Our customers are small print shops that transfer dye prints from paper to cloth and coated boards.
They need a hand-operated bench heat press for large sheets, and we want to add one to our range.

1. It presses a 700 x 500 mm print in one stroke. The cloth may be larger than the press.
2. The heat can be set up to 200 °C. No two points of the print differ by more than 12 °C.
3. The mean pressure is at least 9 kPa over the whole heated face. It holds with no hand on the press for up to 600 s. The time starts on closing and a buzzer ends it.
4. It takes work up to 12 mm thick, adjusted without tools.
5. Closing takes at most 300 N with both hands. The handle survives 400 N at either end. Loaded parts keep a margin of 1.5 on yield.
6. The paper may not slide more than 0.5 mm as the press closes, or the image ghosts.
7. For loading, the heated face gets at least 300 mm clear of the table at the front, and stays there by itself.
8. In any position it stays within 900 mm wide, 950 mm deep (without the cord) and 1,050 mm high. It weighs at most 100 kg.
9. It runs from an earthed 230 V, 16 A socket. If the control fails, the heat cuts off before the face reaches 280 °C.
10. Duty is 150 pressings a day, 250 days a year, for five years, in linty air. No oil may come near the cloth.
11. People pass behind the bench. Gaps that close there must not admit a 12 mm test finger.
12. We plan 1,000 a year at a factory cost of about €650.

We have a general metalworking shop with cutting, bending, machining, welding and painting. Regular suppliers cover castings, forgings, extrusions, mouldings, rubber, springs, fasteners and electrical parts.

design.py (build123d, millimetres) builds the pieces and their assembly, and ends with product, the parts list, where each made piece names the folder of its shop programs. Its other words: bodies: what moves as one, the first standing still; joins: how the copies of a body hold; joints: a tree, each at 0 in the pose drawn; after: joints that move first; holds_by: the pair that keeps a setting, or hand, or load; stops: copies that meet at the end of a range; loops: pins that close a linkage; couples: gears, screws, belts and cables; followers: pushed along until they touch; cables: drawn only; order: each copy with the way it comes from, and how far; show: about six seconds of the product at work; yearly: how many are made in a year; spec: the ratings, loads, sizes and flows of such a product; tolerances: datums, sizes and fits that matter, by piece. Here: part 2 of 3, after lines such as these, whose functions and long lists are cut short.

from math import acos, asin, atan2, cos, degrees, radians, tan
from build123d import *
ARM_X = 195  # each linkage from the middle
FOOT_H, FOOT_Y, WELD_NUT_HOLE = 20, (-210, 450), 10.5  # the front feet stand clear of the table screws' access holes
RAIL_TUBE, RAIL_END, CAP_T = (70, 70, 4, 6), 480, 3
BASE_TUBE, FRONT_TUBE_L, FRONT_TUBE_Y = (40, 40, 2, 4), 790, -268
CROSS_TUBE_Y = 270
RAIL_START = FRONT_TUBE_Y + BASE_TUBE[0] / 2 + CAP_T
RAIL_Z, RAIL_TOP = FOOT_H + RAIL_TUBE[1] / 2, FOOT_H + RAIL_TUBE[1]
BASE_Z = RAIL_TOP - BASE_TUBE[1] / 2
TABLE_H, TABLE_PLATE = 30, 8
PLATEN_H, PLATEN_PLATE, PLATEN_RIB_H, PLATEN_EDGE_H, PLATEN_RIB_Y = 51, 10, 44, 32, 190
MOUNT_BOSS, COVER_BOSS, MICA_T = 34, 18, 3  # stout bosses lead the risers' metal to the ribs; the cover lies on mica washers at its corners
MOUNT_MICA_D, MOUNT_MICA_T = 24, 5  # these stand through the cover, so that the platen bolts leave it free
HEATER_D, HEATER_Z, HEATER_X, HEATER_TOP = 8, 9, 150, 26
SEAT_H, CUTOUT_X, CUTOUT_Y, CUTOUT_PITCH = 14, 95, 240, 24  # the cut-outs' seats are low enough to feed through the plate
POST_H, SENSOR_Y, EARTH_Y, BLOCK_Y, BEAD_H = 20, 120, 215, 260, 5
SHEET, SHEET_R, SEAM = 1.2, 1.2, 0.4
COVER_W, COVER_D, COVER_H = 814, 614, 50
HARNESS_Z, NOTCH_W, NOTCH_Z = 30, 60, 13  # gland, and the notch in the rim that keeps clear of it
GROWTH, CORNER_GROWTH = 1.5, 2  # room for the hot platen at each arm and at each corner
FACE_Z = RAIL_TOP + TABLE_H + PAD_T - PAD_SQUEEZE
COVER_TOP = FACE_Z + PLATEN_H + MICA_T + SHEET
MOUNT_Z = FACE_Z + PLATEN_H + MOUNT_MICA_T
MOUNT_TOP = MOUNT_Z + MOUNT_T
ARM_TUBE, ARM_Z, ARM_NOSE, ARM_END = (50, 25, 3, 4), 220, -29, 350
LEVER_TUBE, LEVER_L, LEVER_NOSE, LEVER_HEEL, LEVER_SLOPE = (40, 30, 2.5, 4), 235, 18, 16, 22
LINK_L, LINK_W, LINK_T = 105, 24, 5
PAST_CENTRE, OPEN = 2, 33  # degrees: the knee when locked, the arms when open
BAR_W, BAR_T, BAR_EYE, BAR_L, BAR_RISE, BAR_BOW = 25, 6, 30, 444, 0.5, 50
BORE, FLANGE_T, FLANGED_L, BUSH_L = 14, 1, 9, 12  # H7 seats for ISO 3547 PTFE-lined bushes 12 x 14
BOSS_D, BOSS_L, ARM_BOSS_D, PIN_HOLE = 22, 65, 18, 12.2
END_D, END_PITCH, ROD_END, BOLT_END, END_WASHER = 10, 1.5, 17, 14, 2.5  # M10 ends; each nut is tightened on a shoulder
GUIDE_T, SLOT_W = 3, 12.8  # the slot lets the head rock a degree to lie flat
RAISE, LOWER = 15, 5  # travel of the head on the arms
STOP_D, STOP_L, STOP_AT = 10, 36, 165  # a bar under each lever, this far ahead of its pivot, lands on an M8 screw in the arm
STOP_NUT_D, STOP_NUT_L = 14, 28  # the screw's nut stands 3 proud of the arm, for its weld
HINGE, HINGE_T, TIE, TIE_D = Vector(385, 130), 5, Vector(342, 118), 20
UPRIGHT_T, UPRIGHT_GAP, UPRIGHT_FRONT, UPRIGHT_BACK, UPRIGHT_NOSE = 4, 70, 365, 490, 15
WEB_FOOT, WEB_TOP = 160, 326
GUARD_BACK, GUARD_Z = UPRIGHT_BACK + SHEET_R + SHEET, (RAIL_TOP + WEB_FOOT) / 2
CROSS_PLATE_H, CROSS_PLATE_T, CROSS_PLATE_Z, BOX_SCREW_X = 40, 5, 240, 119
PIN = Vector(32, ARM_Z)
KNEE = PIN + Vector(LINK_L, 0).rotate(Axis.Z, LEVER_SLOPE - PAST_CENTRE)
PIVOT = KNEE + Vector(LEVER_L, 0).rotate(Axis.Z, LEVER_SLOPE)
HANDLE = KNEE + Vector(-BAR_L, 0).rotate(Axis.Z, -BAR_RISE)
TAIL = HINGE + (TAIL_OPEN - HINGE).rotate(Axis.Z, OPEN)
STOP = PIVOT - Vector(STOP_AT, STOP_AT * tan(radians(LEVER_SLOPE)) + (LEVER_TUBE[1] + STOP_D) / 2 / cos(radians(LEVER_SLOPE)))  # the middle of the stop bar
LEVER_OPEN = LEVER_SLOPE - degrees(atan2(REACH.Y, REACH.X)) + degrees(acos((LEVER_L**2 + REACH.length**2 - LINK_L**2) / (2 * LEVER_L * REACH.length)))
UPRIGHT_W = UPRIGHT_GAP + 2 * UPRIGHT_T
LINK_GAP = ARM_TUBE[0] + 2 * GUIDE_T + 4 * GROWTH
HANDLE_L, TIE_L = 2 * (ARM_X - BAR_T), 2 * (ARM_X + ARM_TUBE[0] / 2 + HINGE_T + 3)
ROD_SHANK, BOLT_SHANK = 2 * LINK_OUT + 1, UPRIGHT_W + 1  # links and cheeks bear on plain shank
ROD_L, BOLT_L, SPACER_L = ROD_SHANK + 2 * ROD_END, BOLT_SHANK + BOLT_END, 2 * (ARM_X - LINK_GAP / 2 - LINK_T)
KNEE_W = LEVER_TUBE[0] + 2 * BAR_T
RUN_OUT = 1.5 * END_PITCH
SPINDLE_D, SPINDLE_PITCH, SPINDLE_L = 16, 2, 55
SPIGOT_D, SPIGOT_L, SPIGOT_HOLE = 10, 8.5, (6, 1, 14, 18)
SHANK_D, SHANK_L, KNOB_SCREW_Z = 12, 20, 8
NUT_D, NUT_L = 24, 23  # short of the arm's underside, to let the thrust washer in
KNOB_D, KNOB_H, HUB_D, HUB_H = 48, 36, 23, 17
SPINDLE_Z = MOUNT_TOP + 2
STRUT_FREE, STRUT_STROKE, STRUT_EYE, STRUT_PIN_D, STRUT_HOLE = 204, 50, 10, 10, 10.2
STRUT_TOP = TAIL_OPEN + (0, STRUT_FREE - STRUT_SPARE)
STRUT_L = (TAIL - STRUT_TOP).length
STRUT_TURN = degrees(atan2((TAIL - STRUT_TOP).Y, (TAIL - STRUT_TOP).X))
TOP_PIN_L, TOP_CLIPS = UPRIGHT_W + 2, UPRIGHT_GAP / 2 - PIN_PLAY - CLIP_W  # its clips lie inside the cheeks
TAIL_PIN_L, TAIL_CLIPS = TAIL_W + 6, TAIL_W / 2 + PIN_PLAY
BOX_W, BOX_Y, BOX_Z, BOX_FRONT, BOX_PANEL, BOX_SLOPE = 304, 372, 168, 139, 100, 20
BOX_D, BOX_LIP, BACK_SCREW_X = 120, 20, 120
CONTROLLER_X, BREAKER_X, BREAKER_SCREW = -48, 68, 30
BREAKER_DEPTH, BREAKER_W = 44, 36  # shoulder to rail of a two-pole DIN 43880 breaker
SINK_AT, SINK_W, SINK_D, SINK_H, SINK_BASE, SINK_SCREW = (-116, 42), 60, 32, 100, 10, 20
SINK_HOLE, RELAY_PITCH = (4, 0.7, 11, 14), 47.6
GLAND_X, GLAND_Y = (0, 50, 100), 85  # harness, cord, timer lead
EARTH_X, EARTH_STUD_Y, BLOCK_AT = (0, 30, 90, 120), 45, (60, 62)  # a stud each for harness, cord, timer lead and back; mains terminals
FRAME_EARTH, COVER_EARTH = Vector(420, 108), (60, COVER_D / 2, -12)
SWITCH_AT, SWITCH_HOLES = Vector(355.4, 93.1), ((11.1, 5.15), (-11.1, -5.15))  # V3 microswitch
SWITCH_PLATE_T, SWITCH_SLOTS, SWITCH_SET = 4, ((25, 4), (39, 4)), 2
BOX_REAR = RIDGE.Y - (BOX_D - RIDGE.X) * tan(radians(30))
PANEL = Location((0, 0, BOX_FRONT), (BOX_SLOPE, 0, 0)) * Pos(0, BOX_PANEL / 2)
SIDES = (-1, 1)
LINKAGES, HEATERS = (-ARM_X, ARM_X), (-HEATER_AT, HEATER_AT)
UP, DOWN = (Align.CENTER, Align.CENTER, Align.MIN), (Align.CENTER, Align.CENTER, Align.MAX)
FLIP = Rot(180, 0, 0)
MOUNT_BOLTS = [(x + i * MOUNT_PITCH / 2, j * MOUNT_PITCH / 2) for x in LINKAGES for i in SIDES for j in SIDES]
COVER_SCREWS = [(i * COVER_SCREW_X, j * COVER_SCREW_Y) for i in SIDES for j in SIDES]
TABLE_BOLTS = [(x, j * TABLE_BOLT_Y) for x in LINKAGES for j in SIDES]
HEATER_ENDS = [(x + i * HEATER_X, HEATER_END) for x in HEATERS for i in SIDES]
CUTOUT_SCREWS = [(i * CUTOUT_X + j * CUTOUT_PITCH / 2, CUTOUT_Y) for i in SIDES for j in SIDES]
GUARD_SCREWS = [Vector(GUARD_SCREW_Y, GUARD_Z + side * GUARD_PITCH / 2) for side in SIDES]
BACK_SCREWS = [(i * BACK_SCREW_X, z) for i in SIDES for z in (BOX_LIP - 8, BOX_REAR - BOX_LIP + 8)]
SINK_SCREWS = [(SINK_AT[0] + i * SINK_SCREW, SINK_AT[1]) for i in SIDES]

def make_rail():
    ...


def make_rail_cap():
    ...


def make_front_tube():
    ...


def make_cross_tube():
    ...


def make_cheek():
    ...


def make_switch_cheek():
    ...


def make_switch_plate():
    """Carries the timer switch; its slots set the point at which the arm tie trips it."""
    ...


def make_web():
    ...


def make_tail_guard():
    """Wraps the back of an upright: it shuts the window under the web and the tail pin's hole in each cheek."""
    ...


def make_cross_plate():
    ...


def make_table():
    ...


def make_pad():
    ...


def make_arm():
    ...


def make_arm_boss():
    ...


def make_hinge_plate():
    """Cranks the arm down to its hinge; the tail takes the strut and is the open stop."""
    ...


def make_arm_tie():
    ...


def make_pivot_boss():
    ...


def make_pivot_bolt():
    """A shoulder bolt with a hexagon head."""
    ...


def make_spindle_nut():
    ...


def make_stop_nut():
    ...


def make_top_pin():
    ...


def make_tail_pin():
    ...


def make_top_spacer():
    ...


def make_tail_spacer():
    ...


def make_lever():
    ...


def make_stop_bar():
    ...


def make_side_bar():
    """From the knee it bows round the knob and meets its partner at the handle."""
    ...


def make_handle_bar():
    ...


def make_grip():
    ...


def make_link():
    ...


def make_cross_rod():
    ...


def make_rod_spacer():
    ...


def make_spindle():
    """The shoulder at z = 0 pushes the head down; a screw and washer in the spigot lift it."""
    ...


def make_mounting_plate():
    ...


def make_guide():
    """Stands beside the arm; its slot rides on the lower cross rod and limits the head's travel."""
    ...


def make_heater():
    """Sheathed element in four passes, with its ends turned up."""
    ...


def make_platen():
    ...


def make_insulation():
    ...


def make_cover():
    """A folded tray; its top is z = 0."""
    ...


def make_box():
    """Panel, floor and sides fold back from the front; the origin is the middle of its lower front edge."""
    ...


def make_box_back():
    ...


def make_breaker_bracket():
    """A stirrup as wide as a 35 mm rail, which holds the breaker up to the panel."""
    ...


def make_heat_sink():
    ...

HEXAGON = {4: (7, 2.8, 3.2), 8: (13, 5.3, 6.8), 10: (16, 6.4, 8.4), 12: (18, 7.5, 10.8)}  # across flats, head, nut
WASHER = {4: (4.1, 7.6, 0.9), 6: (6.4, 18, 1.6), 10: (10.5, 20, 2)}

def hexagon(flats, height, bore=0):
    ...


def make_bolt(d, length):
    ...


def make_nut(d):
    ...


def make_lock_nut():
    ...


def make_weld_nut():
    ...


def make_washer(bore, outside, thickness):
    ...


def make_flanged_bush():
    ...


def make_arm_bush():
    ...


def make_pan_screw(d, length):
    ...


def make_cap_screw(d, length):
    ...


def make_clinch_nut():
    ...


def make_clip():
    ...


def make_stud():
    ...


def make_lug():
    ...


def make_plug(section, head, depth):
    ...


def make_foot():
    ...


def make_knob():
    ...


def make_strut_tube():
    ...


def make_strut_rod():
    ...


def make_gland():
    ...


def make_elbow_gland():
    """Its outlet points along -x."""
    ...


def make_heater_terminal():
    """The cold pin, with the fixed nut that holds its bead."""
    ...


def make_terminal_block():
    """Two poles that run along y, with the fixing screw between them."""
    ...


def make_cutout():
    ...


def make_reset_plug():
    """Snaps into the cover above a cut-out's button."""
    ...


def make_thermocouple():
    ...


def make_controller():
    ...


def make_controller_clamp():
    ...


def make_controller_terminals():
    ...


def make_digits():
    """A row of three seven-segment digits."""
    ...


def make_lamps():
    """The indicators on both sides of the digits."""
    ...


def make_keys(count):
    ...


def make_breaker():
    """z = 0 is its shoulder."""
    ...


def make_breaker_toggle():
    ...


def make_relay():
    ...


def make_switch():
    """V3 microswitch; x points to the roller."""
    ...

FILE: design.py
def make_switch_lever():
    with BuildPart() as p:
        Cylinder(0.7, 8.1)
        with Locations((12.5, 0.65)):
            Box(25, 0.5, 4.4)
        with Locations((25, 3.2)):
            Cylinder(2.4, 3.2)
    return p.part


def make_mains_plug():
    with BuildPart() as p:
        Cylinder(37 / 2, 18, align=UP)
        Cone(6, 15, 34, align=DOWN)
        with GridLocations(19, 0, 2, 1):
            Cylinder(4.8 / 2, 37, align=UP)
    return p.part

# ---------------------------------------------------------------- places
def across(x, point, turn=0, way=1):
    """A place on a side-view point, with the piece's z along +x or -x."""
    return Location(Plane.YZ.offset(x)) * Location(point, turn) * (FLIP if way < 0 else Pos())


def pairs(half):
    return [x + side * half for x in LINKAGES for side in SIDES]


FORWARD, BACKWARD = Rot(90, 0, 0), Rot(-90, 0, 0)
HEAD = Pos(0, 0, FACE_Z)
BOX = Pos(0, BOX_Y, BOX_Z)
LEVERS = [Location((x, PIVOT.X, PIVOT.Y), (LEVER_SLOPE, 0, 0)) for x in LINKAGES]
KNOBS = [Location((x, 0, SPINDLE_Z), turn) for x, turn in zip(LINKAGES, (60, 150))]
CONTROLLER = BOX * PANEL * Pos(CONTROLLER_X, 0)
BREAKER = BOX * PANEL * Pos(BREAKER_X, 0, -SHEET)
SINK = BOX * Pos(*SINK_AT, SHEET)
RELAY = SINK * Pos(0, SINK_BASE / 2, SINK_H / 2) * BACKWARD * Rot(0, 0, 90)
CHEEKS, CHEEK_X = pairs((UPRIGHT_GAP + UPRIGHT_T) / 2), ARM_X - UPRIGHT_W / 2
SWITCH = across(CHEEK_X - SWITCH_PLATE_T, SWITCH_AT, 180, -1)
GLANDS = [HEAD * Pos(0, COVER_D / 2, HARNESS_Z) * BACKWARD, *[BOX * Pos(x, GLAND_Y) * FLIP for x in GLAND_X]]
STUDS = [*[BOX * Pos(x, EARTH_STUD_Y) * Rot(0, 0, -90) for x in EARTH_X], BOX * Pos(0, BOX_D + SHEET, BOX_REAR / 2) * FORWARD,
         Pos(0, 0, COVER_TOP) * Pos(*COVER_EARTH) * FORWARD * Rot(0, 0, 180)]
LUGS = [*[place * Pos(0, 0, SHEET) for place in STUDS[:5]], across(CHEEK_X, FRAME_EARTH, 160, -1)]  # four in the box, back, frame
PLATEN_EARTH = HEAD * Pos(0, EARTH_Y, POST_H)
HOT_LUGS = [PLATEN_EARTH * Rot(0, 0, 180), PLATEN_EARTH * Pos(0, 0, 0.8), STUDS[5] * Pos(0, 0, SHEET),  # harness earth; platen to cover; heaters
            *[HEAD * Location((x, y, HEATER_TOP + BEAD_H + 3), turn) for (x, y), turn in zip(HEATER_ENDS, (0, 180, 0, 180))]]
BLOCKS = [HEAD * Pos(0, BLOCK_Y, POST_H), BOX * Pos(BLOCK_AT[0], SHEET, BLOCK_AT[1]) * BACKWARD]
MAINS_PLUG = Pos(GLAND_X[1], 560, 18.5) * BACKWARD
CLINCH_NUTS = [*[BOX * Pos(side * BOX_SCREW_X, SHEET, CROSS_PLATE_Z - BOX_Z) * BACKWARD for side in SIDES],
               *[BOX * Pos(x, BOX_D - SHEET, z) * FORWARD for x, z in BACK_SCREWS],
               *[BREAKER * Pos(side * BREAKER_SCREW, 0, -SHEET) * FLIP for side in SIDES]]

if __name__ == "__main__":
    rail, cheek, foot, arm, hinge_plate = make_rail(), make_cheek(), make_foot(), make_arm(), make_hinge_plate()
    lever, side_bar, link, guide, spindle, knob = make_lever(), make_side_bar(), make_link(), make_guide(), make_spindle(), make_knob()
    arm_plug, lever_plug, base_plug = make_plug(ARM_TUBE, 3, 14), make_plug(LEVER_TUBE, 3, 9), make_plug(BASE_TUBE, 6, 17)
    lock_nut, clip, digits = make_lock_nut(), make_clip(), make_digits()
    flanged_bush, end_washer = make_flanged_bush(), make_washer(END_D + 0.1, 20, END_WASHER)
    washer, m4 = {d: make_washer(*sizes) for d, sizes in WASHER.items()}, {length: make_pan_screw(4, length) for length in (6, 8, 10, 16)}
    assembly = Compound(children=[
        *[Pos(x, 0, RAIL_Z) * rail for x in LINKAGES],  # Rail
        *[Pos(x, y, RAIL_Z) * FORWARD * make_rail_cap() for x in LINKAGES for y in (RAIL_START, RAIL_END + CAP_T)],  # Rail cap
        Location((0, FRONT_TUBE_Y, BASE_Z), 90) * make_front_tube(),  # Front tube-1
        Location((0, CROSS_TUBE_Y, BASE_Z), 90) * make_cross_tube(),  # Cross tube-1
        *[across(x, (0, 0)) * cheek for x in CHEEKS[:2] + CHEEKS[3:]],  # Cheek
        across(CHEEKS[2], (0, 0)) * make_switch_cheek(),  # Switch cheek-1
        *[Pos(x, RAIL_END + UPRIGHT_T, WEB_FOOT) * FORWARD * make_web() for x in LINKAGES],  # Web
        *[Location((x, GUARD_BACK, GUARD_Z), (90, 0, turn)) * make_tail_guard() for x, turn in zip(LINKAGES, (180, 0))],  # Tail guard
        *[across(side * (ARM_X + UPRIGHT_W / 2 + SHEET), point, way=side) * m4[6] for side in SIDES for point in GUARD_SCREWS],  # Guard screw
        Pos(0, BOX_Y, CROSS_PLATE_Z) * FORWARD * make_cross_plate(),  # Cross plate-1
        *[across(side * FRONT_TUBE_L / 2, (FRONT_TUBE_Y, BASE_Z), way=side) * base_plug for side in SIDES],  # Base plug
        *[Pos(x, y, FOOT_H + RAIL_TUBE[2]) * make_weld_nut() for x in LINKAGES for y in FOOT_Y],  # Weld nut
        *[Pos(x, y, FOOT_H) * foot for x in LINKAGES for y in FOOT_Y],  # Foot
        Pos(0, 0, RAIL_TOP + TABLE_H) * FLIP * make_table(),  # Table-1
        *[Pos(x, y, RAIL_TOP - RAIL_TUBE[2]) * FLIP * make_cap_screw(8, 20) for x, y in TABLE_BOLTS],  # Table screw
        Pos(0, 0, RAIL_TOP + TABLE_H) * make_pad(),  # Pad-1
        *[across(x - UPRIGHT_W / 2, point, way=-1) * make_pivot_bolt() for point in (HINGE, PIVOT) for x in LINKAGES],  # Pivot bolt
        *[across(x - UPRIGHT_W / 2 + BOLT_SHANK, point) * end_washer for point in (HINGE, PIVOT) for x in LINKAGES],  # Pivot washer
        *[across(x - UPRIGHT_W / 2 + BOLT_SHANK + END_WASHER, point) * make_nut(END_D) for point in (HINGE, PIVOT) for x in LINKAGES],  # Pivot nut, thread lock

        *[Pos(x, 0, ARM_Z) * arm for x in LINKAGES],  # Arm
        *[across(x, HINGE) * hinge_plate for x in pairs((ARM_TUBE[0] + HINGE_T) / 2)],  # Hinge plate
        across(0, TIE) * make_arm_tie(),  # Arm tie-1
        *[across(x, point) * make_pivot_boss() for point in (HINGE, PIVOT) for x in LINKAGES],  # Pivot boss
        *[across(x, PIN) * make_arm_boss() for x in LINKAGES],  # Arm boss
        *[across(x + side * w / 2, point, way=side) * flanged_bush for point, w in ((HINGE, BOSS_L), (PIVOT, BOSS_L), (KNEE, KNEE_W)) for x in LINKAGES for side in SIDES],  # Flanged bush
        *[across(x + side * ARM_TUBE[0] / 2, PIN, way=-side) * make_arm_bush() for x in LINKAGES for side in SIDES],  # Arm bush
        *[Pos(x, 0, ARM_Z + (ARM_TUBE[1] - NUT_L) / 2) * make_spindle_nut() for x in LINKAGES],  # Spindle nut
        *[Pos(x, STOP.X, ARM_Z + (STOP_NUT_L - ARM_TUBE[1]) / 2) * make_stop_nut() for x in LINKAGES],  # Stop nut

        *[Pos(x, STOP.X, STOP.Y - STOP_D / 2 - HEXAGON[8][1]) * make_bolt(8, 25) for x in LINKAGES],  # Stop screw
        *[Pos(x, STOP.X, ARM_Z - ARM_TUBE[1] / 2 + STOP_NUT_L) * make_nut(8) for x in LINKAGES],  # Stop lock nut
        Pos(-ARM_X, ARM_NOSE, ARM_Z) * FORWARD * arm_plug,  # Left arm plug-1
        Pos(ARM_X, ARM_NOSE, ARM_Z) * FORWARD * arm_plug,  # Right arm plug-1

        *[across(x, STRUT_TOP, STRUT_TURN) * make_strut_tube() for x in LINKAGES],  # Gas strut tube
        *[across(x, TAIL, STRUT_TURN + 180) * make_strut_rod() for x in LINKAGES],  # Gas strut rod
        *[across(x, STRUT_TOP) * make_top_pin() for x in LINKAGES],  # Top pin
        *[across(x, TAIL) * make_tail_pin() for x in LINKAGES],  # Tail pin
        *[across(x, STRUT_TOP) * make_top_spacer() for x in pairs((TOP_CLIPS + STRUT_EYE / 2) / 2)],  # Top spacer
        *[across(x, TAIL) * make_tail_spacer() for x in pairs((ARM_TUBE[0] + STRUT_EYE) / 4)],  # Tail spacer
        *[across(x + side * half, point, turn, side) * clip for point, half, turn in ((STRUT_TOP, TOP_CLIPS, -90), (TAIL, TAIL_CLIPS, 180)) for x in LINKAGES for side in SIDES],  # Pin clip

        *[place * lever for place in LEVERS],  # Lever
        *[across(x, STOP) * make_stop_bar() for x in LINKAGES],  # Stop bar

        *[Location((x, KNEE.X, KNEE.Y), (-BAR_RISE, turn, 0)) * side_bar for x in LINKAGES for turn in (180, 0)],  # Side bar
        LEVERS[0] * Pos(0, -LEVER_L - LEVER_NOSE) * FORWARD * lever_plug,  # Left lever plug-1
        LEVERS[1] * Pos(0, -LEVER_L - LEVER_NOSE) * FORWARD * lever_plug,  # Right lever plug-1
        across(0, HANDLE) * make_handle_bar(),  # Handle bar-1
        across(-HANDLE_L / 2, HANDLE) * make_grip(),  # Grip-1
        *[across(side * (ARM_X + BAR_T), HANDLE, way=side) * make_cap_screw(6, 25) for side in SIDES],  # Handle screw, thread lock

        *[across(x, (PIN + KNEE) / 2, LEVER_SLOPE - PAST_CENTRE) * link for x in pairs((LINK_GAP + LINK_T) / 2)],  # Link
        *[across(x - 1.5, KNEE) * make_washer(12.1, 25, 3) for x in pairs((KNEE_W + 2 * FLANGE_T + LINK_GAP) / 4)],  # Knee washer
        *[across(0, point) * make_rod_spacer() for point in (PIN, KNEE)],  # Rod spacer
        *[across(0, point) * make_cross_rod() for point in (PIN, KNEE)],  # Cross rod
        *[across(side * ROD_SHANK / 2, point, way=side) * end_washer for point in (PIN, KNEE) for side in SIDES],  # Rod washer
        *[across(side * (ROD_SHANK / 2 + END_WASHER), point, way=side) * lock_nut for point in (PIN, KNEE) for side in SIDES],  # Rod nut

        *[place * spindle for place in KNOBS],  # Spindle
        *[place * Pos(0, 0, SPINDLE_L) * knob for place in KNOBS],  # Knob
        *[place * Location((HUB_D / 2 - 1, 0, SPINDLE_L + KNOB_SCREW_Z), (0, 90, 0)) * m4[16] for place in KNOBS],  # Knob screw, thread lock
        *[Pos(x, 0, MOUNT_TOP) * washer[10] for x in LINKAGES],  # Thrust washer
        *[place * Pos(0, 0, -SPIGOT_L) * FLIP * washer[6] for place in KNOBS],  # Lifting washer
        *[place * Pos(0, 0, -SPIGOT_L - 1.6) * FLIP * make_cap_screw(6, 12) for place in KNOBS],  # Lifting screw, thread lock
        *[Pos(x, 0, MOUNT_Z) * make_mounting_plate() for x in LINKAGES],  # Mounting plate
        *[across(x, (0, MOUNT_TOP)) * guide for x in pairs((ARM_TUBE[0] + GUIDE_T) / 2 + GROWTH)],  # Guide
        *[Pos(x, y, MOUNT_TOP) * washer[10] for x, y in MOUNT_BOLTS],  # Platen washer
        *[Pos(x, y, MOUNT_TOP + 2) * make_bolt(10, 30) for x, y in MOUNT_BOLTS],  # Platen bolt

        HEAD * make_platen(),  # Platen-1
        *[HEAD * Pos(x, 0) * make_heater() for x in HEATERS],  # Heater
        *[HEAD * Pos(x, y, HEATER_TOP) * make_heater_terminal() for x, y in HEATER_ENDS],  # Heater terminal
        *[HEAD * Pos(x, y, HEATER_TOP) * make_washer(4, HEATER_D, BEAD_H) for x, y in HEATER_ENDS],  # Heater bead
        *[HEAD * Pos(side * CUTOUT_X, CUTOUT_Y, SEAT_H) * make_cutout() for side in SIDES],  # Thermal cut-out
        *[HEAD * Pos(x, y, SEAT_H + 0.9) * make_pan_screw(3, 8) for x, y in CUTOUT_SCREWS],  # Cut-out screw
        HEAD * Pos(0, SENSOR_Y, POST_H) * make_thermocouple(),  # Thermocouple-1
        HEAD * Pos(0, 0, PLATEN_RIB_H) * make_insulation(),  # Insulation-1
        *[HEAD * Pos(x, y, PLATEN_H) * make_washer(11, MOUNT_MICA_D, MOUNT_MICA_T) for x, y in MOUNT_BOLTS],  # Large mica washer
        *[HEAD * Pos(x, y, PLATEN_H) * make_washer(6.4, COVER_BOSS, MICA_T) for x, y in COVER_SCREWS],  # Small mica washer
        Pos(0, 0, COVER_TOP) * make_cover(),  # Cover-1
        *[Pos(side * CUTOUT_X, CUTOUT_Y, COVER_TOP) * make_reset_plug() for side in SIDES],  # Reset plug
        *[Pos(x, y, COVER_TOP) * make_pan_screw(6, 16) for x, y in COVER_SCREWS],  # Cover screw

        BOX * make_box(),  # Control box-1
        BOX * Pos(0, BOX_D + SHEET) * FORWARD * make_box_back(),  # Box back-1
        *[place * make_clinch_nut() for place in CLINCH_NUTS],  # Clinch nut
        *[Pos(side * BOX_SCREW_X, BOX_Y - CROSS_PLATE_T, CROSS_PLATE_Z) * FORWARD * m4[10] for side in SIDES],  # Box screw
        *[BOX * Pos(x, BOX_D + SHEET, z) * BACKWARD * m4[6] for x, z in BACK_SCREWS],  # Back screw
        CONTROLLER * make_controller(),  # Controller-1
        CONTROLLER * Pos(0, 0, -SHEET) * make_controller_clamp(),  # Controller clamp-1
        CONTROLLER * Pos(0, 0, -70) * make_controller_terminals(),  # Controller terminals-1
        CONTROLLER * Pos(0, 23, 2.5) * digits,  # Temperature display-1
        CONTROLLER * Pos(0, 8, 2.5) * digits,  # Setting display-1
        CONTROLLER * Pos(0, -7, 2.5) * digits,  # Time display-1
        CONTROLLER * Pos(0, 10, 2.5) * make_lamps(),  # Indicator lamps-1
        CONTROLLER * Pos(-25.5, -25, 3) * make_keys(1),  # Power key-1
        CONTROLLER * Pos(8.5, -25, 3) * make_keys(3),  # Setting keys-1
        BREAKER * make_breaker(),  # Breaker-1
        BREAKER * Rot(-30, 0, 0) * make_breaker_toggle(),  # Breaker toggle-1
        BREAKER * make_breaker_bracket(),  # Breaker bracket-1
        *[BREAKER * Pos(side * BREAKER_SCREW, 0, SHEET) * m4[6] for side in SIDES],  # Breaker screw
        SINK * make_heat_sink(),  # Heat sink-1
        *[BOX * Pos(x, y) * FLIP * m4[10] for x, y in SINK_SCREWS],  # Sink screw
        RELAY * make_relay(),  # Solid state relay-1
        *[RELAY * Pos(side * RELAY_PITCH / 2, 0, 3) * m4[10] for side in SIDES],  # Relay screw
        across(CHEEK_X - SWITCH_PLATE_T, SWITCH_AT) * make_switch_plate(),  # Switch plate-1
        *[across(CHEEK_X - SWITCH_PLATE_T, SWITCH_AT + slot, way=-1) * m4[8] for slot in SWITCH_SLOTS],  # Setting screw
        SWITCH * make_switch(),  # Timer switch-1
        SWITCH * Location((-11.5, 8.2, 5.15), 2.5) * make_switch_lever(),  # Timer switch lever-1
        *[SWITCH * Pos(-x, y, 10.3) * make_pan_screw(3, 14) for x, y in SWITCH_HOLES],  # Switch screw
        GLANDS[0] * make_elbow_gland(),  # Head gland-1
        *[place * make_gland() for place in GLANDS[1:]],  # Cable gland
        *[place * Pos(0, 0, -SHEET) * FLIP * hexagon(19, 2.8, 16) for place in GLANDS],  # Gland nut
        *[place * make_terminal_block() for place in BLOCKS],  # Terminal block
        BLOCKS[1] * Pos(0, 0, -SHEET) * make_stud(),  # Block stud-1
        BLOCKS[1] * Pos(0, 0, 4) * make_nut(4),  # Block nut-1
        *[place * make_stud() for place in STUDS],  # Earth stud
        *[place * make_lug() for place in LUGS],  # Earth lug
        *[place * Pos(0, 0, 0.8) * washer[4] for place in LUGS],  # Lock washer
        *[place * Pos(0, 0, 1.7) * make_nut(4) for place in LUGS[:5]],  # Earth nut
        LUGS[5] * Pos(0, 0, 1.7) * m4[8],  # Earth screw-1
        *[place * make_lug() for place in HOT_LUGS],  # Nickel lug
        *[place * Pos(0, 0, 0.8) * washer[4] for place in HOT_LUGS[1:]],  # Stainless lock washer
        *[place * Pos(0, 0, 1.7) * make_nut(4) for place in HOT_LUGS[2:]],  # Stainless nut
        *[place * m4[10] for place in (HOT_LUGS[1] * Pos(0, 0, 1.7), BLOCKS[0] * Pos(0, 0, 4))],  # Stainless screw
        MAINS_PLUG * make_mains_plug(),  # Mains plug-1
    ])


# ---------------------------------------------------------------- product
def copies(name, *numbers):
    return [f"{name}-{n}" for n in numbers or (1,)]


def every(counts):
    return [f"{name}-{n + 1}" for name, count in counts.items() for n in range(count)]


def put(names, way, travel):
    return {"put": names.split(", ") if isinstance(names, str) else names, "from": list(way), "travel": travel}


def lead(names, *moves):
    return {"put": names.split(", ") if isinstance(names, str) else names, "path": [list(move) for move in moves]}


def spot(point, x=0):
    return [x, point.X, point.Y]


def at(place, x=0, y=0, z=0):
    return list((place * Pos(x, y, z)).position)


def via(body, place, point, way=(0, 0, 1)):
    """A point of a cable and its heading there, both in the coordinates of a placed piece."""
    return [body, at(place, *point), list(Vector(at(place, *way)) - place.position)]


def wire(d, colour, *through):
    return {"d": d, "finish": f"{colour} rubber", "through": list(through)}


def unit(name, material, finish, grams=None, **more):
    return {"bought": name, "material": material, "finish": finish, **({"grams": grams} if grams else {}), **more}


def thread(male, d, pitch, start, end):
    return {"male": male, "d": d, "pitch": pitch, "from": start, "to": end}


WHITE, GREY, BLUE, ZINC = "white paint", "#969696 paint", "#a9d3ea paint", "zinc steel"
S235, S355, DC01, FREE_CUTTING = "mild steel S235", "structural steel S355", "steel DC01", "free-cutting steel 11SMnPb30"
MADE = {
    "Rail": (S235, GREY), "Rail cap": (S235, GREY), "Front tube": (S235, GREY), "Cross tube": (S235, GREY),
    "Cheek": (S235, WHITE), "Switch cheek": (S235, WHITE), "Web": (S235, WHITE), "Cross plate": (S235, WHITE),
    "Table": ("aluminium A356", "#d4d4d4 aluminium"), "Pad": ("silicone", "#4a120c rubber"),
    "Arm": (S355, WHITE), "Hinge plate": (S355, WHITE), "Arm tie": (S235, WHITE), "Pivot boss": (S355, WHITE), "Arm boss": (S355, WHITE), "Spindle nut": (S355, WHITE), "Stop nut": (S355, WHITE),
    "Top pin": ("alloy steel 42CrMo4", ZINC), "Tail pin": ("alloy steel 42CrMo4", ZINC),  # from bar that comes hardened and tempered
    "Top spacer": (S235, WHITE), "Tail spacer": (S235, WHITE),
    "Lever": (S235, WHITE), "Stop bar": (S235, WHITE), "Side bar": (S355, WHITE), "Handle bar": ("aluminium 6061-T6", "aluminium"), "Grip": ("foam", "black foam"),
    "Link": (S355, WHITE), "Cross rod": ("steel C45", "nickel"), "Rod spacer": (S355, WHITE), "Pivot bolt": ("bolt steel 23MnB4", "nickel"),
    "Spindle": (FREE_CUTTING, ZINC), "Mounting plate": (S355, WHITE), "Guide": (S355, WHITE),
    "Platen": ("aluminium A356", "#505050 PTFE"), "Cover": (DC01, BLUE), "Insulation": ("felt", "white felt"),
    "Control box": (DC01, BLUE), "Box back": (DC01, BLUE), "Breaker bracket": ("galvanised steel DX51D", ZINC), "Heat sink": ("aluminium 6063-T6", "aluminium"),
    "Switch plate": (S235, WHITE), "Tail guard": (DC01, WHITE)}
GRADES = {"Pad": "closed-cell silicone sponge, 25% squeeze at 50 kPa, 230 C",
          "Insulation": "glass-fibre needle felt, 550 C"}
PLANNED = {"Spindle": [thread(True, SPINDLE_D, SPINDLE_PITCH, [0, 0, 0], [0, 0, SPINDLE_L]), thread(False, 4, 0.7, [-SHANK_D / 2, 0, SPINDLE_L + KNOB_SCREW_Z], [SHANK_D / 2, 0, SPINDLE_L + KNOB_SCREW_Z]),
                       thread(False, *SPIGOT_HOLE[:2], [0, 0, -SPIGOT_L], [0, 0, SPIGOT_HOLE[2] - SPIGOT_L])],
           "Pivot bolt": [thread(True, END_D, END_PITCH, [0, 0, -BOLT_L], [0, 0, -BOLT_SHANK - RUN_OUT])],
           "Cross rod": [thread(True, END_D, END_PITCH, [0, 0, side * ROD_L / 2], [0, 0, side * (ROD_SHANK / 2 + RUN_OUT)]) for side in SIDES],
           "Spindle nut": [thread(False, SPINDLE_D, SPINDLE_PITCH, [0, 0, -NUT_L / 2], [0, 0, NUT_L / 2])],
           "Stop nut": [thread(False, 8, 1.25, [0, 0, -STOP_NUT_L / 2], [0, 0, STOP_NUT_L / 2])]}
STANDARD = {  # the nuts of rods and pivot bolts are tightened to 15 N m
    "Table screw": "ISO4762 M8x20", "Pivot nut, thread lock": "ISO4032 M10", "Pin clip": "DIN6799 8",
    "Handle screw, thread lock": "ISO4762 M6x25", "Stop lock nut": "ISO4032 M8", "Rod nut": "ISO7040 M10", "Knob screw, thread lock": "ISO7045 M4x16",
    "Thrust washer": "ISO7089 M10", "Lifting screw, thread lock": "ISO4762 M6x12", "Platen washer": "ISO7089 M10", "Cover screw": "ISO7045 M6x16",
    "Cut-out screw": "ISO7045 M3x8", "Switch screw": "ISO7045 M3x14", "Clinch nut": "CLINCH M4",
    "Earth stud": "STUD M4x12", "Earth nut": "ISO4032 M4", "Block stud": "STUD M4x12", "Block nut": "ISO4032 M4",
    **{f"{name} screw": f"ISO7045 M4x{length}" for length, names in ((6, ("Back", "Breaker", "Guard")), (8, ("Earth", "Setting")), (10, ("Box", "Sink", "Relay"))) for name in names}}
STAINLESS, LINED = "stainless steel 304", "mild steel strip with sintered bronze and PTFE lining"
STRUT = f"gas spring with eyes 10/22, stroke {STRUT_STROKE}, length {STRUT_FREE}, 1100 N, end damped, eye holes {STRUT_HOLE}"
HEATER = "tubular heating element 230 V 1500 W, 8 mm sheath, for casting in"
TIMER = "panel temperature controller with timer and buzzer 72 x 72, 230 V, 0 to 220 C, 0 to 999 s, 12 V output for SSR"
MCB = "two-pole circuit breaker C16, 16 A 230 V, mains switch"
MICROSWITCH = "signal microswitch with roller arm, gold contacts, 0.1 A 12 V DC"  # on the controller's start input, which is isolated from the mains
UNITS = {
    "Foot": unit("rubber foot with stud 40 x 20, M8 x 23, 75 kg", "rubber", "black rubber", 50, threads=[thread(True, 8, 1.25, [0, 0, 0], [0, 0, 23])]),
    "Weld nut": unit("hexagon weld nut DIN 929 M8", S235, "steel", 5, threads=[thread(False, 8, 1.25, [0, 0, -0.9], [0, 0, 5.6])]),
    "Stop screw": unit("hexagon screw M8 x 25, full thread, 8.8", ZINC, ZINC, threads=[thread(True, 8, 1.25, [0, 0, 0], [0, 0, -25])]),
    "Reset plug": unit("snap-in steel hole plug for a 12 mm hole", "mild steel", "nickel"),
    "Large mica washer": unit("mica washer 11 x 24 x 5, 500 C", "mica laminate", "grey ceramic", 4),
    "Small mica washer": unit("mica washer 6.4 x 18 x 3, 500 C", "mica laminate", "grey ceramic", 1.4),
    "Lock washer": unit("spring lock washer M4, DIN 127 B, 4.1 x 7.6 x 0.9", ZINC, ZINC),
    "Stainless lock washer": unit("spring lock washer M4, DIN 127 B, A2, 4.1 x 7.6 x 0.9", STAINLESS, "stainless steel"),
    **{name: unit(size, STAINLESS, "stainless steel") for name, size in (("Platen bolt", "ISO4017 M10x30"), ("Stainless screw", "ISO7045 M4x10"), ("Stainless nut", "ISO4032 M4"))},

    **{f"{name} washer": unit(f"washer for clevis pins ISO 8738, {size}", "mild steel", ZINC) for name, size in (("Knee", "12 x 25 x 3"), ("Rod", "10 x 20 x 2.5"), ("Pivot", "10 x 20 x 2.5"))},
    "Lifting washer": unit("large or penny washer ISO7093 M6, 18 x 1.6, zinc steel", "mild steel", ZINC),
    "Flanged bush": unit("flanged composite bush 12 x 14 x 9, flange 20", LINED, "tin-plated steel", 4),
    "Arm bush": unit("wrapped composite bush 12 x 14 x 12", LINED, "tin-plated steel", 4),
    "Base plug": unit("tube end plug for tube 40 x 40 x 2", "polyethylene", "#969696 plastic"),
    **{f"{side} {part} plug": unit(f"tube end plug for tube {size}", "polyamide", f"{colour} plastic")
       for side, colour in (("Left", "black"), ("Right", "white")) for part, size in (("arm", "50 x 25 x 3"), ("lever", "40 x 30 x 2.5"))},
    "Knob": unit("star knob 48, plain bore 12 with cross hole", "bakelite", "black plastic", 45),
    "Gas strut tube": unit(STRUT, S235, WHITE, 110), "Gas strut rod": unit(STRUT, "steel C35", "chrome", 85),
    "Heater": unit(HEATER, "stainless steel 321", "stainless steel", 500), "Heater bead": unit(HEATER, "steatite ceramic", "white ceramic", 1),
    "Heater terminal": unit(HEATER, "steel, nickel-plated", "nickel", 2, threads=[thread(True, 4, 0.7, [0, 0, BEAD_H + 3], [0, 0, BEAD_H + 9])]),
    "Terminal block": unit("porcelain terminal block, 2 poles, 6 mm2, 450 V, 30 A, 300 C", "porcelain ceramic", "white ceramic", 30),
    "Thermal cut-out": unit("ceramic bimetal thermal cut-out, 250 C, opens when hot, reset by hand, 10 A", "steatite ceramic", "white ceramic", 8),
    "Thermocouple": unit("type K thermocouple, M6 screw-in", "stainless steel", "stainless steel", 8, threads=[thread(True, 6, 1, [0, 0, 0], [0, 0, -9])]),
    "Controller": unit(TIMER, "abs", "black plastic", 190), "Controller clamp": unit("panel mounting clip for a 72 x 72 instrument", "abs", "grey plastic"),
    "Controller terminals": unit(TIMER, ZINC, ZINC),
    "Temperature display": unit(TIMER, "acrylic", "red, lit"), "Setting display": unit(TIMER, "acrylic", "white, lit"), "Time display": unit(TIMER, "acrylic", "blue, lit"),
    "Indicator lamps": unit(TIMER, "acrylic", "green, lit"), "Power key": unit(TIMER, "abs", "#1e9be8 plastic"), "Setting keys": unit(TIMER, "abs", "#e0141e plastic"),
    "Breaker": unit(MCB, "pa6", "white plastic", 200), "Breaker toggle": unit(MCB, "pa6", "#0aa5f5 plastic"),
    "Solid state relay": unit("solid state relay SSR 40 A 230 V, 12 V control", "white plastic, potted", "white plastic", 105),
    "Timer switch": unit(MICROSWITCH, "pbt", "black plastic", 6), "Timer switch lever": unit(MICROSWITCH, "stainless steel 304", "stainless steel"),
    "Cable gland": unit("brass cable gland M16 x 1.5, cable 4.5 to 10 mm", "brass", "nickel", 25, threads=[thread(True, 16, 1.5, [0, 0, 0], [0, 0, -6])]),
    "Head gland": unit("brass elbow cable gland M16 x 1.5 with silicone seal, 200 C, cable 7 to 10 mm", "brass", "nickel", 45, threads=[thread(True, 16, 1.5, [0, 0, 0], [0, 0, -6])]),
    "Gland nut": unit("hex lock nut M16x1.5, 19 across flats, 2.8 high", "brass", "nickel", threads=[thread(False, 16, 1.5, [0, 0, 0], [0, 0, 2.8])]),
    "Earth lug": unit("crimp ring lug for M4, 1.5 mm2", "copper", "tin"),
    "Nickel lug": unit("high-temperature crimp ring lug for M4, 1.5 mm2, pure nickel, 650 C", "nickel", "nickel"),
    "Mains plug": unit("earthed mains plug 16 A 230 V, moulded on a cord 3 x 1.5 mm2", "pvc", "black plastic", 45)}

# Live runs plug, box terminals, breaker, relay, head terminals, cut-outs, heaters
# Cord, timer lead and thermocouple lead are each drawn as one cable with its cores inside
# Every bend has a radius of three diameters or more: the harness's sleeve ends in the elbow gland's clamp, and only its cores turn the corner
# Harness and wires in the head are glass-braided for 350 C, not plain rubber
X, Y, Z = (1, 0, 0), (0, 1, 0), (0, 0, 1)

NX, NY, NZ = (-1, 0, 0), (0, -1, 0), (0, 0, -1)
CORD = [via("frame", MAINS_PLUG, (0, 0, -34), NZ), via("frame", GLANDS[2], (0, 0, 22), NZ), via("frame", GLANDS[2], (0, 0, -10), NZ)]
HARNESS = [via("frame", GLANDS[1], (0, 0, -10)), via("frame", GLANDS[1], (0, 0, 22)), via("frame", GLANDS[1], (-50, 0, 70), NX), via("frame", GLANDS[1], (-115, 70, 40), (0, 1, -1)),
           via("head", GLANDS[0], (-32, 0, 14), X), via("head", GLANDS[0], (-12, 0, 14), X)]
CORES = [*HARNESS, via("head", GLANDS[0], (0, 0, 2), NZ), via("head", GLANDS[0], (0, 0, -12), NZ)]
LEAD = [via("frame", GLANDS[3], (0, 0, -10)), via("frame", GLANDS[3], (0, 0, 22)), via("frame", GLANDS[3], (30, 30, 55), Y)]


def breaker_pole(side, end, leaving=1):
    return via("frame", BREAKER, (side * BREAKER_W / 4, end * 39, -25), (0, end * leaving, 0))


def controller_pin(side, row, leaving=1):
    return via("frame", CONTROLLER, (side * 28, 12 * row - 18, -73), (0, 0, -leaving))


def relay_pin(end, side, leaving=1):
    return via("frame", RELAY, (end * RELAY_PITCH / 2, side * 12.7, 25), (0, 0, leaving))


def lug(body, place, leaving=1):
    return via(body, place, (14, 0, 2), (leaving, 0, 0))


def earth_bow(n, leaving=1):
    """The lugs on the box's floor face the front, and their wires rise there to arch back over them."""
    return [lug("frame", LUGS[n], leaving), via("frame", LUGS[n], (27, 0, 15), (0, 0, leaving))][::leaving]


def pole(n, side, end, leaving=1):
    return via(("head", "frame")[n], BLOCKS[n], (side * 11.5, end * 13, 8), (0, end * leaving, 0))


def in_head(x, y, z, way):
    return via("head", HEAD, (x, y, z), way)


CABLES = [
    wire(8.5, "black", *CORD), wire(10, "grey", *HARNESS), wire(6, "grey", *LEAD),
    *[cable for side, colour in zip(SIDES, ("brown", "blue")) for cable in (
        wire(3, colour, CORD[-1], pole(1, side, 1, -1)), wire(3, colour, pole(1, side, -1), breaker_pole(side, -1, -1)))],
    wire(3, "green", CORD[-1], *earth_bow(1, -1)),
    wire(3, "brown", breaker_pole(-1, 1), via("frame", BOX, (0, 108, 60), NX), relay_pin(1, -1, -1)),
    wire(2, "brown", breaker_pole(-1, 1), controller_pin(1, 3, -1)), wire(2, "blue", breaker_pole(1, 1), controller_pin(1, 2, -1)),
    wire(1.5, "red", controller_pin(-1, 0), via("frame", BOX, (-84, 78, 62), (-1, 2, 0)), via("frame", BOX, (-98, 86, 70), (-1, -1, 1)), relay_pin(-1, -1, -1)),
    wire(1.5, "black", controller_pin(-1, 1), relay_pin(-1, 1, -1)),
    wire(3, "brown", relay_pin(1, 1), *CORES, pole(0, -1, 1, -1)), wire(3, "blue", breaker_pole(1, 1), *CORES, pole(0, 1, 1, -1)),
    *[wire(1.5, colour, controller_pin(-1, row), HARNESS[0]) for row, colour in ((2, "yellow"), (3, "white"))],
    *[wire(1.5, colour, controller_pin(1, row), LEAD[0]) for row, colour in ((0, "black"), (1, "red"))], wire(3, "green", *earth_bow(2), LEAD[0]),
    wire(3, "green", LEAD[-1], via("frame", LUGS[5], (25, 0, 13), NZ), lug("frame", LUGS[5], -1)),
    wire(1.5, "black", LEAD[-1], via("frame", SWITCH, (-20, -26, 9), X), via("frame", SWITCH, (-9, -16, 5.15), Y)),
    wire(1.5, "red", LEAD[-1], via("frame", SWITCH, (10, -4, 20), X), via("frame", SWITCH, (21.9, -1.5, 5.15), NZ)),
    wire(3, "green", *earth_bow(3), lug("frame", LUGS[4], -1)),
    wire(3, "green", *earth_bow(0), *CORES, in_head(-26, BLOCK_Y, 42, NY), lug("head", HOT_LUGS[0], -1)),
    wire(3, "green", lug("head", HOT_LUGS[1]), in_head(26, BLOCK_Y, 42, Y), lug("head", HOT_LUGS[2], -1)),
    wire(3, "white", *CORES, in_head(0, BLOCK_Y, 42, NY), in_head(0, PLATEN_RIB_Y, 48, NY), in_head(0, SENSOR_Y, POST_H + 14, NZ)),
    *[cable for side, inner, outer in zip(SIDES, HOT_LUGS[4:6], HOT_LUGS[3::3]) for cable in (
        wire(3, "brown", pole(0, -1, -1), in_head(side * 32, BLOCK_Y - 32, 36, (side, 0, 0)), in_head(side * CUTOUT_X, CUTOUT_Y - 6, SEAT_H + 22, (side, 0, 0))),
        wire(3, "brown", in_head(side * CUTOUT_X, CUTOUT_Y + 6, SEAT_H + 22, (-side, 0, 0)), lug("head", inner, -1)),
        wire(3, "blue", pole(0, 1, -1), in_head(side * 32, BLOCK_Y - 35, 42, (side, 0, 0)), in_head(side * 115, BLOCK_Y + 5, 41, (side, 0, 0)),
             in_head(side * 270, BLOCK_Y + 5, 40, (side, 0, 0)), lug("head", outer, -1)))]]

BOTH, CLOSING_FORCE = (1, 2), 5000
PANEL_UP, PANEL_DOWN = Plane(PANEL).z_dir, -Plane(PANEL).z_dir
FACIA = every({"Controller": 1, "Controller terminals": 1, "Temperature display": 1, "Setting display": 1, "Time display": 1,
               "Indicator lamps": 1, "Power key": 1, "Setting keys": 1})
WELDS = [  # MIG, each weldment in its jig; the weld nuts are projection welded, and the arm bosses' welds are ground flush
    *[(f"Rail-{n}", other) for n in BOTH for other in ("Cross tube-1", *copies("Rail cap", 2 * n - 1, 2 * n))], *[(cap, "Front tube-1") for cap in copies("Rail cap", 1, 3)],
    ("Cheek-2", "Cross plate-1"), ("Switch cheek-1", "Cross plate-1"),
    *[(f"Rail-{n}", nut) for n in BOTH for nut in copies("Weld nut", 2 * n - 1, 2 * n)],
    *[(cheek, f"{part}-{n}") for n, cheeks in zip(BOTH, (("Cheek-1", "Cheek-2"), ("Switch cheek-1", "Cheek-3"))) for cheek in cheeks for part in ("Rail", "Web")],
    *[(f"Hinge plate-{2 * n - k}", other) for n in BOTH for k in (0, 1) for other in (f"Arm-{n}", f"Pivot boss-{n}", "Arm tie-1")],
    *[(f"Arm-{n}", f"{part}-{n}") for n in BOTH for part in ("Spindle nut", "Stop nut", "Arm boss")],
    *[(f"Lever-{n}", other) for n in BOTH for other in (f"Pivot boss-{n + 2}", f"Stop bar-{n}", *copies("Side bar", 2 * n - 1, 2 * n))],
    *[(link, spacer) for link in copies("Link", 2, 3) for spacer in copies("Rod spacer", 1, 2)],
    *[(f"Mounting plate-{n}", guide) for n in BOTH for guide in copies("Guide", 2 * n - 1, 2 * n)]]
# The tube plugs grip by ribs that are not drawn; clinch nuts and studs go in before coating
PRESSED = [*[(plug, "Front tube-1") for plug in copies("Base plug", 1, 2)], ("Grip-1", "Handle bar-1"), *[(plug, "Cover-1") for plug in copies("Reset plug", 1, 2)],
           *zip(every({"Block stud": 1, "Earth stud": 6}), (*["Control box-1"] * 5, "Box back-1", "Cover-1")),
           *[(f"Flanged bush-{n}", f"Pivot boss-{(n + 1) // 2}" if n < 9 else f"Side bar-{n - 8}") for n in range(1, 13)],
           *[(f"Arm bush-{n}", f"Arm boss-{(n + 1) // 2}") for n in range(1, 5)],
           *[(f"{side} {part.lower()} plug-1", f"{part}-{n}") for n, side in zip(BOTH, ("Left", "Right")) for part in ("Arm", "Lever")],
           *[(f"Clinch nut-{n}", "Control box-1" if n < 7 else "Breaker bracket-1") for n in range(1, 9)]]

product = {
    "name": "Twin-arm clamshell heat press 800 x 600",
    "yearly": 1000,
    "pieces": {**{name: {"folder": name.lower().replace(" ", "_"), "material": material, "finish": finish,
                         **{key: table[name] for key, table in (("threads", PLANNED), ("grade", GRADES)) if name in table}}
                  for name, (material, finish) in MADE.items()},
               **{name: {"bought": size} for name, size in STANDARD.items()}, **UNITS},
    "bodies": {
        "frame": [],
        "arms": every({"Arm": 2, "Hinge plate": 4, "Arm tie": 1, "Pivot boss": 2, "Spindle nut": 2, "Stop nut": 2, "Stop screw": 2, "Stop lock nut": 2, "Left arm plug": 1, "Right arm plug": 1,
                       "Arm boss": 2, "Arm bush": 4, "Flanged bush": 4, "Tail pin": 2, "Tail spacer": 4}) + copies("Pin clip", 5, 6, 7, 8),
        "handle": every({"Lever": 2, "Stop bar": 2, "Side bar": 4, "Left lever plug": 1, "Right lever plug": 1, "Handle bar": 1, "Grip": 1, "Handle screw, thread lock": 2})
                  + copies("Pivot boss", 3, 4) + copies("Flanged bush", *range(5, 13)),
        "links": every({"Link": 4, "Knee washer": 4, "Rod spacer": 2, "Cross rod": 2, "Rod washer": 4, "Rod nut": 4}),
        "head": every({"Platen": 1, "Heater": 2, "Heater terminal": 4, "Heater bead": 4, "Thermal cut-out": 2, "Cut-out screw": 4, "Thermocouple": 1, "Insulation": 1, "Cover": 1, "Cover screw": 4,
                       "Mounting plate": 2, "Guide": 4, "Platen washer": 8, "Platen bolt": 8, "Head gland": 1, "Gland nut": 1, "Terminal block": 1, "Nickel lug": 7,
                       "Stainless lock washer": 6, "Stainless nut": 5, "Stainless screw": 2, "Large mica washer": 8, "Small mica washer": 4, "Reset plug": 2}) + ["Earth stud-6"],
        **{f"knob {n}": [f"{part}-{n}" for part in ("Spindle", "Knob", "Knob screw, thread lock", "Thrust washer", "Lifting washer", "Lifting screw, thread lock")] for n in BOTH},
        **{f"strut {part} {n}": [f"Gas strut {part}-{n}"] for part in ("tube", "rod") for n in BOTH},
        "breaker toggle": ["Breaker toggle-1"], "switch lever": ["Timer switch lever-1"]},
    "joins": [*[[a, b, "weld"] for a, b in WELDS], *[[a, b, "press"] for a, b in PRESSED],
              *[["Platen-1", f"Heater-{n}", "overmould"] for n in BOTH],  # the aluminium is cast round them
              ["Pad-1", "Table-1", "glue"],  # RTV silicone adhesive
              ["Insulation-1", "Platen-1", "rests"],
              ["Controller clamp-1", "Controller-1", "clamp"],  # it ratchets along the case
              *[[part, "Controller-1", "glue"] for part in FACIA[2:]]],  # the controller's self-adhesive face foil, with its keys and lit windows
    "joints": [
        {"name": "handle", "type": "hinge", "on": "frame", "moves": "handle", "at": spot(PIVOT), "axis": NX, "range": [0, LEVER_OPEN],
         "holds_by": ["Gas strut rod-1", "Gas strut tube-1"]},  # both struts push it open; shut, the knee holds it past centre
        {"name": "knee", "type": "hinge", "on": "handle", "moves": "links", "at": spot(KNEE), "axis": X},
        {"name": "link pin", "type": "hinge", "on": "links", "moves": "arms", "at": spot(PIN), "axis": NX},
        # The head also rocks a degree on the spindles and floats 1.5 sideways
        {"name": "pressure", "type": "slide", "on": "arms", "moves": "head", "at": [0, 0, COVER_TOP], "axis": NZ, "range": [-RAISE, LOWER], "after": {"handle": LEVER_OPEN}},
        *[{"name": f"knob {n}", "type": "hinge", "on": "head", "moves": f"knob {n}", "at": [x, 0, SPINDLE_Z], "axis": NZ,
           "range": [-RAISE * 360 / SPINDLE_PITCH, LOWER * 360 / SPINDLE_PITCH], "after": {"handle": LEVER_OPEN}} for n, x in zip(BOTH, LINKAGES)],
        *[joint for n, x in zip(BOTH, LINKAGES) for joint in (
            {"name": f"strut swing {n}", "type": "hinge", "on": "frame", "moves": f"strut tube {n}", "at": spot(STRUT_TOP, x), "axis": X},
            {"name": f"strut {n}", "type": "slide", "on": f"strut tube {n}", "moves": f"strut rod {n}", "at": spot(TAIL, x),
             "axis": spot((TAIL - STRUT_TOP).normalized()), "range": [STRUT_FREE - STRUT_STROKE - STRUT_L, STRUT_FREE - STRUT_L]})],
        {"name": "breaker", "type": "hinge", "on": "frame", "moves": "breaker toggle", "at": at(BREAKER), "axis": X, "range": [0, 60]},
        {"name": "timer switch", "type": "hinge", "on": "frame", "moves": "switch lever", "at": at(SWITCH, -11.5, 8.2, 5.15), "axis": NX, "range": [-2.4, 4.4]}],
    "loops": [{"between": ["arms", "frame"], "at": spot(HINGE), "axis": X},
              *[{"between": [f"strut rod {n}", "arms"], "at": spot(TAIL, x), "axis": X} for n, x in zip(BOTH, LINKAGES)]],
    # Nothing links the knobs: the user turns both alike
    "couples": [{"follows": "pressure", "drive": "knob 1", "ratio": SPINDLE_PITCH / 360, "between": ["Spindle nut-1", "Spindle-1"]},
                {"follows": "knob 2", "drive": "pressure", "ratio": 360 / SPINDLE_PITCH, "between": ["Spindle-2", "Spindle nut-2"]}],
    "followers": [{"joint": "timer switch", "between": ["Timer switch lever-1", "Arm tie-1"], "toward": 1}],
    "stops": [*[{"joint": "handle", "at": 0, "between": [f"Stop bar-{n}", f"Stop screw-{n}"]} for n in BOTH],
              *[{"joint": "handle", "at": LEVER_OPEN, "between": [f"Hinge plate-{2 * n}", f"Rail-{n}"]} for n in BOTH],
              *[{"joint": "pressure", "at": end, "between": ["Guide-1", "Cross rod-1"]} for end in (-RAISE, LOWER)]],
    "cables": CABLES,
    "tolerances": {"together": [["Lever", "Side bar"]]},  # the knee is reamed through the welded lever
    "order": [
        *[{"group": f"rail {n}", "steps": [{"put": [f"Rail-{n}"]}, *[lead(f"Weld nut-{2 * n - k}", (0, 0, 2), (0, way, 0)) for k, way in ((1, -60), (0, 60))],
                                             put(f"Rail cap-{2 * n - 1}", NY, 10), put(f"Rail cap-{2 * n}", Y, 10)]} for n in BOTH],
        {"put": ["Front tube-1"]}, put("@rail 1", Y, 50), put("@rail 2", Y, 50), put("Cross tube-1", Z, 60),
        put("Cheek-1, Cheek-2, Cheek-3, Switch cheek-1", Z, 300), put("Web-1, Web-2", Y, 20), put("Cross plate-1", NY, 60),
        put("Base plug-1", NX, 30), put("Base plug-2", X, 30), put(every({"Foot": 4}), NZ, 30),
        put("Table-1", Z, 40), put(every({"Table screw": 4}), NZ, 90), put("Pad-1", Z, 20),
        {"group": "cover", "steps": [{"put": ["Cover-1"]}, put("Head gland-1", Y, 20), put("Gland nut-1", NY, 15),
                                     put("Earth stud-6", Y, 15), put("Reset plug-1, Reset plug-2", Z, 15), *[put(name, NY, 15) for name in ("Nickel lug-3", "Stainless lock washer-2", "Stainless nut-1")]]},
        {"group": "head", "steps": [
            {"put": every({"Heater": 2, "Heater terminal": 4, "Heater bead": 4})}, put("Platen-1", NZ, 60),  # poured round them
            put(copies("Thermal cut-out", 1, 2) + ["Thermocouple-1", "Terminal block-1", "Nickel lug-1"], Z, 50), put(copies("Nickel lug", 2, 4, 5, 6, 7), Z, 50),
            put(copies("Stainless lock washer", 1, 3, 4, 5, 6), Z, 50), put(every({"Cut-out screw": 4, "Stainless screw": 2}) + copies("Stainless nut", 2, 3, 4, 5), Z, 50),
            put("Insulation-1", Z, 40), put(every({"Small mica washer": 4}), Z, 10), put("@cover", Z, 70), put(every({"Cover screw": 4}), Z, 20)]},
        put("@head", NY, 650), put(every({"Large mica washer": 8}), Z, 10),
        *[{"group": f"mount {n}", "steps": [{"put": [f"Mounting plate-{n}"]}, put(copies("Guide", 2 * n - 1, 2 * n), Z, 20)]} for n in BOTH],
        {"group": "arms", "steps": [
            {"put": ["Arm tie-1"]}, put(copies("Hinge plate", 1, 2), NX, 100), put(copies("Hinge plate", 3, 4), X, 100), put("Arm-1, Arm-2", Z, 40),
            put("Pivot boss-1, Arm boss-1", NX, 80), put("Pivot boss-2, Arm boss-2", X, 80), put(every({"Spindle nut": 2, "Stop nut": 2}), Z, 40),
            put("Left arm plug-1, Right arm plug-1", NY, 20), *[put(copies("Flanged bush", n, n + 2) + copies("Arm bush", n, n + 2), way, 15) for n, way in zip(BOTH, (NX, X))],
            put(every({"Stop lock nut": 2}), Z, 40), put(every({"Stop screw": 2}), Z, 40), put("Spindle-1, Spindle-2", Z, 60), put("Knob-1, Knob-2", Z, 30), *[put(copies("Knob screw, thread lock", n), Plane(place).x_dir, 20) for n, place in zip(BOTH, KNOBS)],
            put(copies("Thrust washer", 1, 2), NZ, 20), put("@mount 1", NZ, 60), put("@mount 2", NZ, 60), put(every({"Lifting washer": 2}), NZ, 10),
            put(every({"Lifting screw, thread lock": 2}), NZ, 20), put(every({"Gas strut tube": 2, "Gas strut rod": 2}), Y, 50), put(every({"Tail spacer": 4}), Y, 40),
            put("Tail pin-1", NX, 80), put("Tail pin-2", X, 80), put(copies("Pin clip", 5, 6, 7, 8), Y, 20)]},
        lead("@arms", (0, 0, 110), (0, -250, 0)), put(copies("Pivot bolt", 1, 2), NX, 110), put(copies("Pivot washer", 1, 2), X, 25), put(copies("Pivot nut, thread lock", 1, 2), X, 25),
        put(every({"Platen washer": 8}), Z, 10), put(every({"Platen bolt": 8}), Z, 35),
        # The struts push even at the open stop. With the head propped there, a screw clamp from the top eye to the underside of the rail
        # holds each one in while its top pin is fitted or drawn; guards, levers and links follow with the head open
        put(every({"Top spacer": 4}), Z, 60), put("Top pin-1", NX, 90), put("Top pin-2", X, 90), put(copies("Pin clip", 1, 2, 3, 4), Z, 20),
        put(every({"Tail guard": 2}), Y, 60), put(copies("Guard screw", 1, 2), NX, 15), put(copies("Guard screw", 3, 4), X, 15),
        *[{"group": f"lever {n}", "steps": [
            {"put": [f"Lever-{n}"]}, put(f"Pivot boss-{n + 2}", X, 70), put(f"Side bar-{2 * n - 1}", NX, 20), put(f"Side bar-{2 * n}", X, 20),
            put(f"Stop bar-{n}", -Plane(place).z_dir, 20), put(f"{side} lever plug-1", -Plane(place).y_dir, 15),
            *[put(copies("Flanged bush", 2 * n + k, 2 * n + k + 4), way, 15) for k, way in ((3, NX), (4, X))]]} for n, side, place in zip(BOTH, ("Left", "Right"), LEVERS)],
        {"group": "handle", "steps": [{"put": ["Handle bar-1"]}, put("Grip-1", X, 390), put("@lever 1", NX, 20), put("@lever 2", X, 20),
                                      *[put(copies("Handle screw, thread lock", n), way, 30) for n, way in zip(BOTH, (NX, X))]]},
        put("@handle", Z, 80), put(copies("Pivot bolt", 3, 4), NX, 110), put(copies("Pivot washer", 3, 4), X, 25), put(copies("Pivot nut, thread lock", 3, 4), X, 25),
        put(copies("Knee washer", 1, 3), NX, 10), put(copies("Knee washer", 2, 4), X, 10),
        {"group": "ladder", "steps": [{"put": ["Link-2"]}, put("Rod spacer-1, Rod spacer-2", X, 20), put("Link-3", X, 20)]},
        lead("@ladder", (0, 110, 0), (0, 0, 200)), put("Link-1", NX, 40), put("Link-4", X, 40), put("Cross rod-1, Cross rod-2", X, 500),
        put(copies("Rod washer", 1, 3), NX, 25), put(copies("Rod washer", 2, 4), X, 25), put(copies("Rod nut", 1, 3), NX, 25), put(copies("Rod nut", 2, 4), X, 25),
        put("Switch plate-1, Earth lug-6", NX, 20), put("Timer switch-1, Timer switch lever-1, Lock washer-6", NX, 30),

        put("Switch screw-1, Switch screw-2, Setting screw-1, Setting screw-2, Earth screw-1", NX, 20),
